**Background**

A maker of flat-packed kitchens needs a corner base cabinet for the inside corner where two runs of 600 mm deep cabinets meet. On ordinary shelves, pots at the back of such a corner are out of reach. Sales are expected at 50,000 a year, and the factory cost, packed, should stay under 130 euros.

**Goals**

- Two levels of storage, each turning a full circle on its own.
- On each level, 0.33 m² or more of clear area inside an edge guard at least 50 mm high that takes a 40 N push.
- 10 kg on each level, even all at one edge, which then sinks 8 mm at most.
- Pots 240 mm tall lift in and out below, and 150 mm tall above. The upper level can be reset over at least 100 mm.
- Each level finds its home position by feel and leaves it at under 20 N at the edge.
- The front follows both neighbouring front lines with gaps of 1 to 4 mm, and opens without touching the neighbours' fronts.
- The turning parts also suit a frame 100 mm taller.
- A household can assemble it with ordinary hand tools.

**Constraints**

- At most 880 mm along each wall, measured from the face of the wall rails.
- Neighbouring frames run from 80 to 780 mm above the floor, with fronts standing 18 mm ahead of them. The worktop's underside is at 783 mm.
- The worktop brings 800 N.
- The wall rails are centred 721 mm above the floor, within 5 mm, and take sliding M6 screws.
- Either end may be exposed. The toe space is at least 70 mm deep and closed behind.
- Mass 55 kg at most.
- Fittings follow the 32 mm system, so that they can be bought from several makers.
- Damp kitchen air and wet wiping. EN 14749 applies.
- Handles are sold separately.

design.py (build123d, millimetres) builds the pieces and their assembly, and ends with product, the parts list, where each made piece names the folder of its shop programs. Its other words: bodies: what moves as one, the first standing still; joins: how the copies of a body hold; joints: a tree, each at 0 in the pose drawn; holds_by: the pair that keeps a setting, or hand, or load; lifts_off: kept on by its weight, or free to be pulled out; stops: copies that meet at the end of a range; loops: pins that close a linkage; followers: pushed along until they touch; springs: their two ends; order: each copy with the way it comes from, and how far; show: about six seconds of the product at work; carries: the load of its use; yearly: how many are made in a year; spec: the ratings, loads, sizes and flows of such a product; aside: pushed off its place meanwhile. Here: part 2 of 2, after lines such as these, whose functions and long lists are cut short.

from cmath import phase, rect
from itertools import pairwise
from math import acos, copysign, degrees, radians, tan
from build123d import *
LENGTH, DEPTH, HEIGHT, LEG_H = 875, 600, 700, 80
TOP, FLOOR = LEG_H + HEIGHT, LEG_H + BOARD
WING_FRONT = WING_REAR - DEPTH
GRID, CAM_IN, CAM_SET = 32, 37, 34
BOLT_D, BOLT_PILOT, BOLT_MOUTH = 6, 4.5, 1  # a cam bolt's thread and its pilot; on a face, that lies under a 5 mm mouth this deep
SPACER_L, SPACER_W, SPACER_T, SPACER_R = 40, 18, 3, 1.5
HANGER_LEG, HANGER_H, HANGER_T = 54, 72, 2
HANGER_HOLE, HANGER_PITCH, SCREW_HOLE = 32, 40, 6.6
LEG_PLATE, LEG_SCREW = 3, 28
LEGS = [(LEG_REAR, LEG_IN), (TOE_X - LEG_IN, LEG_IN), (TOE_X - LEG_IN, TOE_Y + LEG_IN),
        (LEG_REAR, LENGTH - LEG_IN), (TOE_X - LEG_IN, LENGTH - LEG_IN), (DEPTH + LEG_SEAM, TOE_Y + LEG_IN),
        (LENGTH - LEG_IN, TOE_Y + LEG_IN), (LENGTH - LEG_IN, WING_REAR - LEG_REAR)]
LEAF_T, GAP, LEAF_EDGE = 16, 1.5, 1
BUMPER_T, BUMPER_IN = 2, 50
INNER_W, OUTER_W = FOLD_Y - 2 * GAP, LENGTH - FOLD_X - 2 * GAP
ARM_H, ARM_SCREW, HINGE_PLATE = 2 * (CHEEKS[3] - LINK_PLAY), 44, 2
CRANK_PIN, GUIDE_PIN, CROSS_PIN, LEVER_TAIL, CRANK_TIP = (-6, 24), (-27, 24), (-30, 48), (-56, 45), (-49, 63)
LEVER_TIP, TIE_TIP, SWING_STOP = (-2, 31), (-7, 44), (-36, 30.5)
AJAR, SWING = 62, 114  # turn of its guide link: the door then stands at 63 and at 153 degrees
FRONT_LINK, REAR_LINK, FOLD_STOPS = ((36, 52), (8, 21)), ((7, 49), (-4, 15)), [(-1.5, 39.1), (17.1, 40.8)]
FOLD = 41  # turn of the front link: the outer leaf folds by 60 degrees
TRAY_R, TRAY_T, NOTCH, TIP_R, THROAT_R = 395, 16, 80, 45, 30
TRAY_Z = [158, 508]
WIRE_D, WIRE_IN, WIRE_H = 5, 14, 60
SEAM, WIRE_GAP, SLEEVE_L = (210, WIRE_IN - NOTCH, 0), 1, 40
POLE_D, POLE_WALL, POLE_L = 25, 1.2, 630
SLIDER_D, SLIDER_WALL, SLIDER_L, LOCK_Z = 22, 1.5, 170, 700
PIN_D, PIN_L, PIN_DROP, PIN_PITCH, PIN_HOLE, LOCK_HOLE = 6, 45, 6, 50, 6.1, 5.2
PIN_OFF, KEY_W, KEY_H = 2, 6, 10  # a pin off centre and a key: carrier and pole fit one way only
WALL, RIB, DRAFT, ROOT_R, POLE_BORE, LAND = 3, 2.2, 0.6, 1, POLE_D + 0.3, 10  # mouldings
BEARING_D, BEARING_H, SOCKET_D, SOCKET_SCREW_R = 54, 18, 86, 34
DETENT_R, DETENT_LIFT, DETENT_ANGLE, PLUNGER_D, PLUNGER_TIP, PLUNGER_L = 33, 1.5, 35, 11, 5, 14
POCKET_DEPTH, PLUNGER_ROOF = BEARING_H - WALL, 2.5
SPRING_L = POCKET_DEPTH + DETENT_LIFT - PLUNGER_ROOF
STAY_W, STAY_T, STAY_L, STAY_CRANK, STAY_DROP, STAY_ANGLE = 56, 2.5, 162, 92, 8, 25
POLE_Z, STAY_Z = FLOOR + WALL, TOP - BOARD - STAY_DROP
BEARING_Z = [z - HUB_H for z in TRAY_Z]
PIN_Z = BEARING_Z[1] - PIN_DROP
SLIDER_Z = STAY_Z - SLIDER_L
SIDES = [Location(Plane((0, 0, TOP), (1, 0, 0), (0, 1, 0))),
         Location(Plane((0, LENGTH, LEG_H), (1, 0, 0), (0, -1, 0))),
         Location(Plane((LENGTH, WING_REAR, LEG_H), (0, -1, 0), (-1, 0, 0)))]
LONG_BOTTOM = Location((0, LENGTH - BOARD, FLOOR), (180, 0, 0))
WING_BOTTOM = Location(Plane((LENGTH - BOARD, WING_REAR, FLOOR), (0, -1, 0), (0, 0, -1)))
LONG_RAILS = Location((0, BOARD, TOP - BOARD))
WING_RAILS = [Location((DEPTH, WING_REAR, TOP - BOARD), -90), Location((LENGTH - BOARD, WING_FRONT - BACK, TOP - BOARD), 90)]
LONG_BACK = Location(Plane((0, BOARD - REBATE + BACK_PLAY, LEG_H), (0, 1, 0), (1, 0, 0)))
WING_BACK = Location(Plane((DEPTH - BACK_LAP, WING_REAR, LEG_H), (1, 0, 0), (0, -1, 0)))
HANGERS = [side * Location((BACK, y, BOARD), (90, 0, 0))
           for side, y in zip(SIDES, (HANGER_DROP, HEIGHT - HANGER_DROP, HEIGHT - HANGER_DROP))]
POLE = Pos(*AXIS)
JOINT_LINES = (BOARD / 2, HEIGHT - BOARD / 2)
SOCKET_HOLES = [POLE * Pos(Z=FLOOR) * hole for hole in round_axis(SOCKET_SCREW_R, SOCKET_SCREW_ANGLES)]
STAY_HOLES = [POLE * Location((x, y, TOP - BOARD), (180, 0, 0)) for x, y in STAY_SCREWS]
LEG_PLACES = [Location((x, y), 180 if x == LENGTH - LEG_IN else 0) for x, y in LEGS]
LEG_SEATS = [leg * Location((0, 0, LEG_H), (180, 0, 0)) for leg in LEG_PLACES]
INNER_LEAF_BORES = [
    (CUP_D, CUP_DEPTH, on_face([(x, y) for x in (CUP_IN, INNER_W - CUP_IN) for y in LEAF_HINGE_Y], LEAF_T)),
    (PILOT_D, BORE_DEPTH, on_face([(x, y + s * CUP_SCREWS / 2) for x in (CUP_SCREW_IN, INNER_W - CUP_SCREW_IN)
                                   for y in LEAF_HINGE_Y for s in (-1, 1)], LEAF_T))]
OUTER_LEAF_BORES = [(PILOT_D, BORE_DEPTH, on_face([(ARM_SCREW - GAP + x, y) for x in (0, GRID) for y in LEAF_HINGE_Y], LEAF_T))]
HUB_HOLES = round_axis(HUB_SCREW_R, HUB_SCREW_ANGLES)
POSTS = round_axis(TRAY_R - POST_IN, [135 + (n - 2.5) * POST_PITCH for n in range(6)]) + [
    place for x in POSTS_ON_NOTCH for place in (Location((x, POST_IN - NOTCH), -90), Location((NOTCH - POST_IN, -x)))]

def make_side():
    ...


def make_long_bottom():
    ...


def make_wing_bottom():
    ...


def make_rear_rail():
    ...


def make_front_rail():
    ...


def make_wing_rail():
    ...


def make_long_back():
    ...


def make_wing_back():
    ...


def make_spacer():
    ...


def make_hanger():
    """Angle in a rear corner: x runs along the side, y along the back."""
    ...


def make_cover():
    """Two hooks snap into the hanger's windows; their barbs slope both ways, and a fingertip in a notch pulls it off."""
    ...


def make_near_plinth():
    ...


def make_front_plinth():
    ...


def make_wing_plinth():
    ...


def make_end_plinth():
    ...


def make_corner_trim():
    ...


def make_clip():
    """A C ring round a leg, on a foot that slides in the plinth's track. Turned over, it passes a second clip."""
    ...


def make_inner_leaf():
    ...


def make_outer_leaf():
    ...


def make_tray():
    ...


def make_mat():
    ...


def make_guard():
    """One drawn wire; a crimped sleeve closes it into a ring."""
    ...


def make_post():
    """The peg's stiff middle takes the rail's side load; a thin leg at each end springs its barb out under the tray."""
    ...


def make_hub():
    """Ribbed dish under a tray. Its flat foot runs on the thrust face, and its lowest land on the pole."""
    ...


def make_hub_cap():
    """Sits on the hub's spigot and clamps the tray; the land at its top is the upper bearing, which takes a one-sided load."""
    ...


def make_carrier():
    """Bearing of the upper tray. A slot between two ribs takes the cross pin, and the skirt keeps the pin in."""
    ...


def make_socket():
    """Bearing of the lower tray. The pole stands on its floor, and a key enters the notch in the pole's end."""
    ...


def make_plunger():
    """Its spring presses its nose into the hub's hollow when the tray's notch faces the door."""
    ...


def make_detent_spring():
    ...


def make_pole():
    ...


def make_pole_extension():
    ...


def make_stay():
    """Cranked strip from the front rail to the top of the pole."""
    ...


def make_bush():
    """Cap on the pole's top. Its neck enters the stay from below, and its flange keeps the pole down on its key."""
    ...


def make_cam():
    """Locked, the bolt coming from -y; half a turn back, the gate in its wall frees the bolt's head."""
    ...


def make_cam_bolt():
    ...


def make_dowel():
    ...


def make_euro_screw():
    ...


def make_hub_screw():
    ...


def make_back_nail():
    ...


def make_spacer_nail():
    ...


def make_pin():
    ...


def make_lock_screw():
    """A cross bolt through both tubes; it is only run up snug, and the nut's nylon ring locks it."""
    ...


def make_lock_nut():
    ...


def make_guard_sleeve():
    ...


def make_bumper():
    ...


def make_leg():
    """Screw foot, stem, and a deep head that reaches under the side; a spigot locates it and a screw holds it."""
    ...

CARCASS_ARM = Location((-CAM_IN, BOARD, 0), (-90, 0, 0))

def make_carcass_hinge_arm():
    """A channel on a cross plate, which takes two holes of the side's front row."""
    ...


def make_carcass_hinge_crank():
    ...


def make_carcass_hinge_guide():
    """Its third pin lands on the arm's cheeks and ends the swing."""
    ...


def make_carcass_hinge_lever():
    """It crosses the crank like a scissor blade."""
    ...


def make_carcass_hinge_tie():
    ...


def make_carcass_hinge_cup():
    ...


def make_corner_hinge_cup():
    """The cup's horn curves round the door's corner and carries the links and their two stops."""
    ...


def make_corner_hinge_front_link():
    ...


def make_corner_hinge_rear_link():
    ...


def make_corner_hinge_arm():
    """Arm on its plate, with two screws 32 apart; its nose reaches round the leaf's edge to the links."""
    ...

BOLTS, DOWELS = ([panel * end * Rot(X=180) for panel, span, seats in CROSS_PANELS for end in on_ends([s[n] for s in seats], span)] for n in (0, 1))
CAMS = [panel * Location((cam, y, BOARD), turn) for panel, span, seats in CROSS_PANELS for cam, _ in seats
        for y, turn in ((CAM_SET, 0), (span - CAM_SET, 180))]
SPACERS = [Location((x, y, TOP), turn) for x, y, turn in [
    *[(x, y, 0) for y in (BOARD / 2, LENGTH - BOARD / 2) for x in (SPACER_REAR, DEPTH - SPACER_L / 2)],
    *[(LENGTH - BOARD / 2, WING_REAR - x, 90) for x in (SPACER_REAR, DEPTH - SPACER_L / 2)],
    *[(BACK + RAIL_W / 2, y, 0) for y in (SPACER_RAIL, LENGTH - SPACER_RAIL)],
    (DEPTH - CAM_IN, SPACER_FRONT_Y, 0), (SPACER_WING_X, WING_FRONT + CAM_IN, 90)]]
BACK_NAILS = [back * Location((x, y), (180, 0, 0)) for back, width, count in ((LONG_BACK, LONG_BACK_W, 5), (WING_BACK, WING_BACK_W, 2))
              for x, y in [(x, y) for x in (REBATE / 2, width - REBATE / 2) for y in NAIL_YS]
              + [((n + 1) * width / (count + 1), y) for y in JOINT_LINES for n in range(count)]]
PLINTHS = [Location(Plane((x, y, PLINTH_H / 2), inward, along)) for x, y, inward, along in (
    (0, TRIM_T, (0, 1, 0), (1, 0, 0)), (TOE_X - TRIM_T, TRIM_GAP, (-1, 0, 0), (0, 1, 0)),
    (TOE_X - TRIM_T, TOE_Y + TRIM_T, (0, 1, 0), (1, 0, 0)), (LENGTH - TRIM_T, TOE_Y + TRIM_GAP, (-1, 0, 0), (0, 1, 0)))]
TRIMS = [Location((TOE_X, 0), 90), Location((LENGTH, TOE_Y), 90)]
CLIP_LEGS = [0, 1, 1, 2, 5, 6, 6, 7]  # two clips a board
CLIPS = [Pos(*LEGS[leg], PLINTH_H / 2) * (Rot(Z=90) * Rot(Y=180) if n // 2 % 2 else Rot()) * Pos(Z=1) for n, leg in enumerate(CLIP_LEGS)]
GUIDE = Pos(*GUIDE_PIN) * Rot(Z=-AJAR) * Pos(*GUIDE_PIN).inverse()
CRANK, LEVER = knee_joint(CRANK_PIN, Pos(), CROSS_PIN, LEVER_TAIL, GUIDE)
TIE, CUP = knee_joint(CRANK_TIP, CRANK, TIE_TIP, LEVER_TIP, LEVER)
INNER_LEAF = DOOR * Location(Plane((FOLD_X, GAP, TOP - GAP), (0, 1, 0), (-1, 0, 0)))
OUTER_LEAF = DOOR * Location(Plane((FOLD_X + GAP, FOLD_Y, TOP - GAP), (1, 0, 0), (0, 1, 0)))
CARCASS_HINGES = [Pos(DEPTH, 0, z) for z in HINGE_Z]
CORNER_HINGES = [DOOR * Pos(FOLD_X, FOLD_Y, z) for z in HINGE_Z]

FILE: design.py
BUMPERS = [INNER_LEAF * Location((INNER_W - BUMPER_IN, y - GAP, LEAF_T), (180, 0, 0)) for y in JOINT_LINES]

TRAYS = [POLE * Pos(Z=z) for z in TRAY_Z]
TRAY_TOPS = [tray * Pos(Z=TRAY_T) for tray in TRAYS]
BEARINGS = [POLE * Pos(Z=z) for z in BEARING_Z]
DETENTS = [place * Pos(DETENT_R) for place in BEARINGS]

HANGER_SCREWS = [hanger * Location((HANGER_HOLE, HANGER_T, s * HANGER_PITCH / 2), (-90, 0, 0)) for hanger in HANGERS for s in (-1, 1)]
SOCKET_SCREWS = [hole * Pos(Z=WALL) for hole in SOCKET_HOLES]
STAY_FIXINGS = [hole * Pos(Z=STAY_T) for hole in STAY_HOLES]
SIDE_SCREWS = [hinge * CARCASS_ARM * Pos(0, s * GRID / 2, HINGE_PLATE) for hinge in CARCASS_HINGES for s in (-1, 1)]
INNER_SCREWS = [INNER_LEAF * hole * Pos(Z=HINGE_PLATE - 0.5) for hole in INNER_LEAF_BORES[1][2]]
OUTER_SCREWS = [OUTER_LEAF * hole * Pos(Z=HINGE_PLATE) for hole in OUTER_LEAF_BORES[0][2]]
LEG_SCREWS = [seat * Pos(LEG_SCREW, 0, LEG_PLATE) for seat in LEG_SEATS]
EURO_SCREWS = HANGER_SCREWS + LEG_SCREWS + SOCKET_SCREWS + STAY_FIXINGS + SIDE_SCREWS + INNER_SCREWS + OUTER_SCREWS

if __name__ == "__main__":
    side, wing_rail, spacer, hanger, cover = make_side(), make_wing_rail(), make_spacer(), make_hanger(), make_cover()
    trim, clip, leg, bumper = make_corner_trim(), make_clip(), make_leg(), make_bumper()
    tray, mat, guard, sleeve, post = make_tray(), make_mat(), make_guard(), make_guard_sleeve(), make_post()
    hub, hub_cap, plunger, spring = make_hub(), make_hub_cap(), make_plunger(), make_detent_spring()
    cam, bolt, dowel, euro_screw = make_cam(), make_cam_bolt(), make_dowel(), make_euro_screw()
    back_nail, spacer_nail, hub_screw = make_back_nail(), make_spacer_nail(), make_hub_screw()
    assembly = Compound(children=[
        *[place * side for place in SIDES],  # Side
        LONG_BOTTOM * make_long_bottom(),  # Long bottom-1
        WING_BOTTOM * make_wing_bottom(),  # Wing bottom-1
        LONG_RAILS * make_rear_rail(),  # Rear rail-1
        LONG_RAILS * make_front_rail(),  # Front rail-1
        *[place * wing_rail for place in WING_RAILS],  # Wing rail
        LONG_BACK * make_long_back(),  # Long back-1
        WING_BACK * make_wing_back(),  # Wing back-1
        *[place * cam for place in CAMS],  # Cam
        *[place * bolt for place in BOLTS],  # Cam bolt
        *[place * dowel for place in DOWELS],  # Dowel
        *[place * back_nail for place in BACK_NAILS],  # Back nail
        *[place * spacer for place in SPACERS],  # Worktop spacer
        *[place * Pos(Z=SPACER_T) * spacer_nail for place in SPACERS],  # Spacer nail
        *[place * hanger for place in HANGERS],  # Hanger bracket
        *[place * cover for place in HANGERS],  # Bracket cover
        *[place * euro_screw for place in EURO_SCREWS],  # Euro screw
        *[place * leg for place in LEG_PLACES],  # Leg
        PLINTHS[0] * make_near_plinth(),  # Near plinth-1
        PLINTHS[1] * make_front_plinth(),  # Front plinth-1
        PLINTHS[2] * make_wing_plinth(),  # Wing plinth-1
        PLINTHS[3] * make_end_plinth(),  # End plinth-1
        *[place * trim for place in TRIMS],  # Corner trim
        *[place * clip for place in CLIPS],  # Plinth clip
        INNER_LEAF * make_inner_leaf(),  # Inner leaf-1
        OUTER_LEAF * make_outer_leaf(),  # Outer leaf-1
        *[place * make_carcass_hinge_arm() for place in CARCASS_HINGES],  # Carcass hinge arm
        *[place * CRANK * make_carcass_hinge_crank() for place in CARCASS_HINGES],  # Carcass hinge crank
        *[place * GUIDE * make_carcass_hinge_guide() for place in CARCASS_HINGES],  # Carcass hinge guide
        *[place * LEVER * make_carcass_hinge_lever() for place in CARCASS_HINGES],  # Carcass hinge lever
        *[place * TIE * make_carcass_hinge_tie() for place in CARCASS_HINGES],  # Carcass hinge tie
        *[place * CUP * make_carcass_hinge_cup() for place in CARCASS_HINGES],  # Carcass hinge cup
        *[place * make_corner_hinge_cup() for place in CORNER_HINGES],  # Corner hinge cup
        *[place * make_corner_hinge_front_link() for place in CORNER_HINGES],  # Corner hinge front link
        *[place * make_corner_hinge_rear_link() for place in CORNER_HINGES],  # Corner hinge rear link
        *[place * make_corner_hinge_arm() for place in CORNER_HINGES],  # Corner hinge arm
        *[place * bumper for place in BUMPERS],  # Bumper
        BEARINGS[0] * make_socket(),  # Floor socket-1
        POLE * Pos(Z=POLE_Z) * make_pole(),  # Pole-1
        POLE * Pos(Z=SLIDER_Z) * make_pole_extension(),  # Pole extension-1
        POLE * Location((0, -POLE_D / 2, LOCK_Z), (90, 0, 0)) * make_lock_screw(),  # Lock screw-1
        POLE * Location((0, POLE_D / 2, LOCK_Z), (-90, 0, 0)) * make_lock_nut(),  # Lock nut-1
        POLE * Pos(Z=STAY_Z) * make_stay(),  # Pole stay-1
        POLE * Pos(Z=STAY_Z) * make_bush(),  # Top bush-1
        POLE * Location((PIN_OFF, PIN_L / 2, PIN_Z), (90, 0, 0)) * make_pin(),  # Cross pin-1
        BEARINGS[1] * make_carrier(),  # Carrier-1
        *[place * Pos(Z=-POCKET_DEPTH) * spring for place in DETENTS],  # Detent spring
        *[place * plunger for place in DETENTS],  # Plunger
        *[place * hub for place in BEARINGS],  # Hub
        *[place * tray for place in TRAYS],  # Tray
        *[place * hub_cap for place in TRAY_TOPS],  # Hub cap
        *[place * Pos(Z=WALL) * hole * hub_screw for place in TRAY_TOPS for hole in HUB_HOLES],  # Hub screw
        *[place * mat for place in TRAY_TOPS],  # Mat
        *[place * Pos(Z=WIRE_H) * guard for place in TRAY_TOPS],  # Guard rail
        *[place * Pos(Z=WIRE_H) * Location(SEAM, (0, 90, 0)) * Pos(Z=-SLEEVE_L / 2) * sleeve for place in TRAY_TOPS],  # Guard sleeve
        *[place * spot * post for place in TRAY_TOPS for spot in POSTS],  # Post
    ])


def copies(name, count, first=1):
    return [f"{name}-{first + n}" for n in range(count)]


def screws(places):
    return [f"Euro screw-{EURO_SCREWS.index(place) + 1}" for place in places]


def facing(name, places, way):
    return [f"{name}-{n + 1}" for n, place in enumerate(places) if place.z_axis.direction.dot(Vector(way)) > 0.9]


def put(names, way, travel=40):
    return {"put": [names] if isinstance(names, str) else names, "from": list(way), "travel": travel}

def side_steps(n, inward):
    return [{"put": [f"Side-{n}"]}, put(facing("Cam bolt", BOLTS, inward) + [f"Hanger bracket-{n}"], inward, 70),
            put(screws(HANGER_SCREWS[2 * n - 2:2 * n]), inward, 70)]


def lock_cams(way):
    """Each cam whose bolt points this way goes into its bore and gets half a turn."""
    return [{**put(f"Cam-{n + 1}", cam.z_axis.direction, 20), "turn": {"at": cam.position, "axis": cam.z_axis.direction, "angle": -180}}
            for n, (cam, bolt) in enumerate(zip(CAMS, BOLTS)) if bolt.z_axis.direction.dot(Vector(way)) > 0.9]


def posts(n):
    return copies("Post", len(POSTS), (n - 1) * len(POSTS) + 1)


def tray_parts(n):
    return [f"{name}-{n}" for name in ("Tray", "Hub", "Hub cap", "Mat", "Guard rail", "Guard sleeve")] + copies("Hub screw", 4, 4 * n - 3) + posts(n)


def tray_steps(n):
    return [{"put": [f"Tray-{n}"]}, put(f"Hub-{n}", DOWN), put(f"Hub cap-{n}", UP), put(copies("Hub screw", 4, 4 * n - 3), UP), put(f"Mat-{n}", UP),
            {"group": f"rim {n}", "steps": [{"put": [f"Guard rail-{n}"]}, {"put": [f"Guard sleeve-{n}"], "along": f"Guard rail-{n}"},
                                            *[put(name, spot.x_axis.direction, 15) for name, spot in zip(posts(n), POSTS)]]},
            put(f"@rim {n}", UP)]


def swing_in(group, x, z, tilt=48):
    """A tray goes in aslant through the open top, and is laid level about this line."""
    return {**put(group, Vector(LEFT).rotate(Axis.Y, tilt), 1200), "turn": {"at": [x, 0, z], "axis": FAR, "angle": tilt}}


def plinth_steps(n, trim=None):
    """A board takes its clips and its corner, and is pushed onto the legs of the standing cabinet."""
    board, along = BOARDS[n], PLINTHS[n].z_axis.direction
    steps = [{"put": [f"{board}-1"]}, put(copies("Plinth clip", 2, 2 * n + 1), along, DEPTH)] + ([put(trim, along)] if trim else [])
    return [{"group": board, "steps": steps}, put(f"@{board}", -PLINTHS[n].x_axis.direction, 60)]


def pivot(frame, pin):
    return {"at": (frame * Pos(*pin)).position, "axis": DOWN}


def made(material, finish):
    return {"material": material, "finish": finish}


def thread(d, pitch, length):
    return [{"male": True, "d": d, "pitch": -pitch, "from": [0, 0, 0], "to": [0, 0, -length]}]


UP, DOWN, RIGHT, LEFT, NEAR, FAR = (0, 0, 1), (0, 0, -1), (1, 0, 0), (-1, 0, 0), (0, -1, 0), (0, 1, 0)
INSIDE_INNER, INSIDE_OUTER = INNER_LEAF.z_axis.direction, OUTER_LEAF.z_axis.direction
BY_THE_DOOR = [[0, -WING_FRONT, 0], [DEPTH, 0, 0]]
LEVELS = [(1, "lower"), (2, "upper")]
BOARDS = ["Near plinth", "Front plinth", "Wing plinth", "End plinth"]
WHITE, NICKEL = "#f2f2f0 paint", "#77736a nickel"
PLINTH_PVC = made("PVC", "#f6f3ec plastic")
MADE = {
    **dict.fromkeys(["Side", "Long bottom", "Wing bottom", "Rear rail", "Front rail", "Wing rail", "Long back", "Wing back", "Tray"], made("MDF", WHITE)),
    **dict.fromkeys(["Inner leaf", "Outer leaf"], made("MDF", "#f2f3ed paint")),
    **dict.fromkeys(BOARDS, PLINTH_PVC), "Corner trim": {**PLINTH_PVC, "flexible": True},
    **dict.fromkeys(["Hub", "Hub cap", "Top bush"], made("PA6", "#f2f2f0 plastic")),
    **dict.fromkeys(["Floor socket", "Carrier", "Plunger"], made("acetal (POM)", "#f2f2f0 plastic")),
    **dict.fromkeys(["Pole", "Pole extension"], made("mild steel S235", "zinc steel")),
    "Guard rail": made("structural steel S355", "#85837c zinc steel"),  # cold-drawn wire, which yields at 355 or more
    "Mat": made("rubber EPDM", "#efe9df plastic"),
    "Worktop spacer": made("steel DC01", "#6e6f70 nickel"),
    "Hanger bracket": made("steel DC01", "zinc steel"), "Pole stay": made("steel DC01", WHITE),
    "Bracket cover": made("PP", "#ecebe7 plastic"), "Post": made("PA6", "#f3f0ea plastic"), "Plinth clip": made("PP", "black plastic"),
    "Detent spring": made("stainless steel 304", "stainless steel")}
CARCASS_LINKS, CORNER_LINKS = ["crank", "guide", "lever", "tie"], ["front link", "rear link"]
CARCASS_PARTS = [f"Carcass hinge {part}" for part in ("arm", *CARCASS_LINKS, "cup")]
CORNER_PARTS = [f"Corner hinge {part}" for part in ("cup", *CORNER_LINKS, "arm")]
CARCASS_HINGE = {"bought": "concealed cup hinge 153 degrees, sprung and damped, on cross plate", "material": "steel", "finish": NICKEL}
CORNER_HINGE = {"bought": "bifold corner cup hinge 60 degrees, sprung", "material": "steel", "finish": NICKEL}

product = {
    "name": "Corner base cabinet with carousel",
    "yearly": 50000,
    "pieces": {
        **{name: {"folder": name.lower().replace(" ", "_"), **piece} for name, piece in MADE.items()},
        **dict.fromkeys(CARCASS_PARTS, CARCASS_HINGE), **dict.fromkeys(CORNER_PARTS, CORNER_HINGE),
        "Cam": {"bought": "furniture cam lock 15 for 18 board", "material": "zinc", "finish": "zinc steel"},
        "Cam bolt": {"bought": "furniture cam bolt 34", "material": "steel", "finish": "zinc steel", "threads": thread(BOLT_D, 2.2, 11)},
        "Dowel": {"bought": "fluted beech dowel 8x30", "material": "beech", "finish": "beech"},
        "Euro screw": {"bought": "Euro screw 6.3x13, pan head", "material": "steel", "finish": "zinc steel", "threads": thread(6.3, 2.2, 13)},
        "Back nail": {"bought": "nail 1.6x16", "material": "steel", "finish": "zinc steel"},
        "Spacer nail": {"bought": "countersunk nail 2x16", "material": "steel", "finish": "zinc steel"},
        "Leg": {"bought": "adjustable cabinet leg 80", "material": "PP", "finish": "black plastic", "grams": 55},
        "Guard sleeve": {"bought": "crimp sleeve for wire 5, 40 long", "material": "steel", "finish": "#85837c zinc steel"},
        "Bumper": {"bought": "FOOT 10x2", "finish": "clear"},
        "Hub screw": {"bought": "TAPPING 4.2x38"}, "Cross pin": {"bought": "ISO2338 6x45"},
        "Lock screw": {"bought": "ISO7045 M5x35"}, "Lock nut": {"bought": "ISO7040 M5"}},
    "bodies": {
        "carcass": ["Side-1"],
        "inner leaf": ["Inner leaf-1", *copies("Carcass hinge cup", 2), *copies("Corner hinge cup", 2), *copies("Bumper", 2), *screws(INNER_SCREWS)],
        "outer leaf": ["Outer leaf-1", *copies("Corner hinge arm", 2), *screws(OUTER_SCREWS)],
        **{link: copies(f"Carcass hinge {link}", 2) for link in CARCASS_LINKS}, **{link: copies(f"Corner hinge {link}", 2) for link in CORNER_LINKS},
        "lower tray": tray_parts(1), "upper tray": tray_parts(2), "lower plunger": ["Plunger-1"], "upper plunger": ["Plunger-2"]},
    "joins": [  # the cams also clamp each panel joint, and the dowels and nails hold by friction
        *[[f"Bracket cover-{n}", f"Hanger bracket-{n}", "snap"] for n in (1, 2, 3)],
        *[[f"Plinth clip-{n + 1}", f"Leg-{leg + 1}", "snap"] for n, leg in enumerate(CLIP_LEGS)],
        *[[f"Corner trim-{n // 2 + 1}", f"{board}-1", "clamp"] for n, board in enumerate(BOARDS)],
        *[[bumper, "Inner leaf-1", "glue"] for bumper in copies("Bumper", 2)],
        *[[name, f"{other}-{n}", "snap"] for n in (1, 2) for name in posts(n) for other in ("Tray", "Guard rail")],
        *[[f"Guard sleeve-{n}", f"Guard rail-{n}", "crimp"] for n in (1, 2)],
        *[[f"Mat-{n}", f"Tray-{n}", "rests"] for n in (1, 2)]],
    "joints": [
        # The hinges' own springs, which hold the door shut and square, and their dampers are left undrawn
        {"name": "door", "type": "hinge", "on": "carcass", "moves": "guide", **pivot(CARCASS_HINGES[0], GUIDE_PIN),
         "range": [-AJAR, SWING - AJAR], "holds_by": ["Carcass hinge arm-1", "Carcass hinge guide-1"]},
        *[{"name": f"{moves} pivot", "type": "hinge", "on": on, "moves": moves, **pivot(CARCASS_HINGES[0] * move, pin)} for on, moves, move, pin in [
            ("carcass", "crank", CRANK, CRANK_PIN), ("guide", "lever", GUIDE, LEVER_TAIL),
            ("crank", "tie", CRANK, CRANK_TIP), ("lever", "inner leaf", LEVER, LEVER_TIP)]],
        {"name": "fold", "type": "hinge", "on": "inner leaf", "moves": "front link", **pivot(CORNER_HINGES[0], FRONT_LINK[0]), "axis": UP,
         "range": [0, FOLD], "holds_by": ["Corner hinge cup-1", "Corner hinge front link-1"]},
        *[{"name": f"{moves} pivot", "type": "hinge", "on": on, "moves": moves, **pivot(CORNER_HINGES[0], pin)}
          for on, moves, pin in [("inner leaf", "rear link", REAR_LINK[0]), ("front link", "outer leaf", FRONT_LINK[1])]],
        *[{"name": name, "type": "hinge", "on": "carcass", "moves": f"{name} tray", "at": BEARINGS[n - 1].position, "axis": UP,
           "lifts_off": True, "holds_by": [f"Plunger-{n}", f"Hub-{n}"]} for n, name in LEVELS],
        *[{"name": f"{name} detent", "type": "slide", "on": "carcass", "moves": f"{name} plunger", "at": DETENTS[n - 1].position, "axis": UP,
           "range": [-DETENT_LIFT, 0]} for n, name in LEVELS]],
    "loops": [{"between": ["crank", "lever"], **pivot(CARCASS_HINGES[0] * CRANK, CROSS_PIN)},
              {"between": ["tie", "inner leaf"], **pivot(CARCASS_HINGES[0] * TIE, TIE_TIP)},
              {"between": ["rear link", "outer leaf"], **pivot(CORNER_HINGES[0], REAR_LINK[1])}],
    "followers": [{"joint": f"{name} detent", "between": [f"Plunger-{n}", f"Hub-{n}"], "toward": 1} for n, name in LEVELS],
    "springs": [{"copy": f"Detent spring-{n}", "from": ["carcass", DETENTS[n - 1].position - (0, 0, POCKET_DEPTH)],
                 "to": [f"{name} plunger", DETENTS[n - 1].position + (0, 0, SPRING_L - POCKET_DEPTH)]} for n, name in LEVELS],
    "stops": [{"joint": "door", "at": -AJAR, "between": ["Bumper-1", "Front rail-1"]},
              {"joint": "door", "at": SWING - AJAR, "between": ["Carcass hinge guide-1", "Carcass hinge arm-1"]},
              *[{"joint": "fold", "at": angle, "between": ["Corner hinge rear link-1", "Corner hinge cup-1"]} for angle in (0, FOLD)]],
    "order": [  # the empty carcass lies on its back until it has its legs; carousel, door and plinth follow once it stands
        *side_steps(2, NEAR), put(facing("Dowel", DOWELS, NEAR), NEAR),
        put(["Long bottom-1", "Rear rail-1", "Front rail-1"], NEAR, 60), *lock_cams(NEAR),
        put(facing("Dowel", DOWELS, FAR), NEAR),
        {"group": "near side", "steps": side_steps(1, FAR)},
        put("@near side", NEAR, 60), *lock_cams(FAR),
        put("Long back-1", LEFT), put(facing("Back nail", BACK_NAILS, LEFT), LEFT),
        put(facing("Cam bolt", BOLTS, RIGHT) + facing("Dowel", DOWELS, RIGHT), RIGHT),
        put(["Wing bottom-1", *copies("Wing rail", 2)], RIGHT, 60), *lock_cams(RIGHT),
        put(facing("Dowel", DOWELS, LEFT), RIGHT),
        {"group": "wing end", "steps": side_steps(3, LEFT)},
        put("@wing end", RIGHT, 60), *lock_cams(LEFT),
        put("Wing back-1", FAR), put(facing("Back nail", BACK_NAILS, FAR), FAR),
        put(copies("Worktop spacer", len(SPACERS)), UP), put(copies("Spacer nail", len(SPACERS)), UP),
        put(copies("Leg", len(LEGS)), DOWN), put(screws(LEG_SCREWS), DOWN, LEG_H),
        *[put(f"Bracket cover-{n + 1}", place.x_axis.direction, 100) for n, place in enumerate(HANGERS)],
        put("Floor socket-1", UP), put(screws(SOCKET_SCREWS), UP), put("Detent spring-1", UP), put("Plunger-1", UP),
        {"group": "tray 1", "steps": tray_steps(1)}, swing_in("@tray 1", 760, TRAY_Z[0]),
        {"group": "carrier", "steps": [{"put": ["Carrier-1"]}, put("Detent spring-2", UP), put("Plunger-2", UP)]},
        {"group": "tray 2", "steps": [*tray_steps(2), put("@carrier", DOWN)]}, swing_in("@tray 2", 460, TRAY_Z[1] + TRAY_T),
        put("Pole-1", UP, HEIGHT),
        # The upper tray is raised for its pin, and the extension is let down into the pole while the stay is fitted
        {**put("Cross pin-1", NEAR, 60), "aside": dict.fromkeys([*tray_parts(2), "Carrier-1", "Detent spring-2", "Plunger-2"], (0, 0, BEARING_H))},
        {"group": "pole top", "steps": [{"put": ["Pole extension-1"]}, put("Top bush-1", UP)]}, put("@pole top", UP, 220),
        {**put("Pole stay-1", LEFT, 200), "aside": dict.fromkeys(["Pole extension-1", "Top bush-1"], (0, 0, -10))},
        {"put": screws(STAY_FIXINGS), "path": [[0, 0, -60], *BY_THE_DOOR]}, {"put": ["Lock screw-1"], "path": BY_THE_DOOR}, put("Lock nut-1", FAR),
        {"group": "door", "steps": [
            {"put": ["Inner leaf-1"]},
            *[put([f"{part}-{n}" for part in parts], INSIDE_INNER) for parts in (CARCASS_PARTS, CORNER_PARTS) for n in (1, 2)],
            put(screws(INNER_SCREWS) + copies("Bumper", 2), INSIDE_INNER), put("Outer leaf-1", -INSIDE_OUTER),
            put(screws(OUTER_SCREWS), INSIDE_OUTER)]},
        put("@door", RIGHT, 100), {"put": screws(SIDE_SCREWS), "path": [[0, 200, 0], [450, 0, 0]]},
        *plinth_steps(1), *plinth_steps(3), *plinth_steps(2, "Corner trim-2"), *plinth_steps(0, "Corner trim-1")],
    "show": [{"move": {"fold": FOLD - 5, "door": SWING - AJAR}, "seconds": 1.2},
             {"move": {"upper": 360}, "seconds": 1.5}, {"move": {"lower": 360}, "seconds": 1.5},
             {"move": {"fold": FOLD - 5, "door": -AJAR}, "seconds": 1.4}, {"move": {"fold": 0, "door": -AJAR}, "seconds": 0.6}],
    "carries": [{"on": ["Tray-1"], "newtons": 120}, {"on": ["Tray-2"], "newtons": 120},
                {"on": copies("Worktop spacer", len(SPACERS)), "newtons": 1000}],
    "spec": {"size": [None, None, TOP + SPACER_T], "grams": 51000},
}
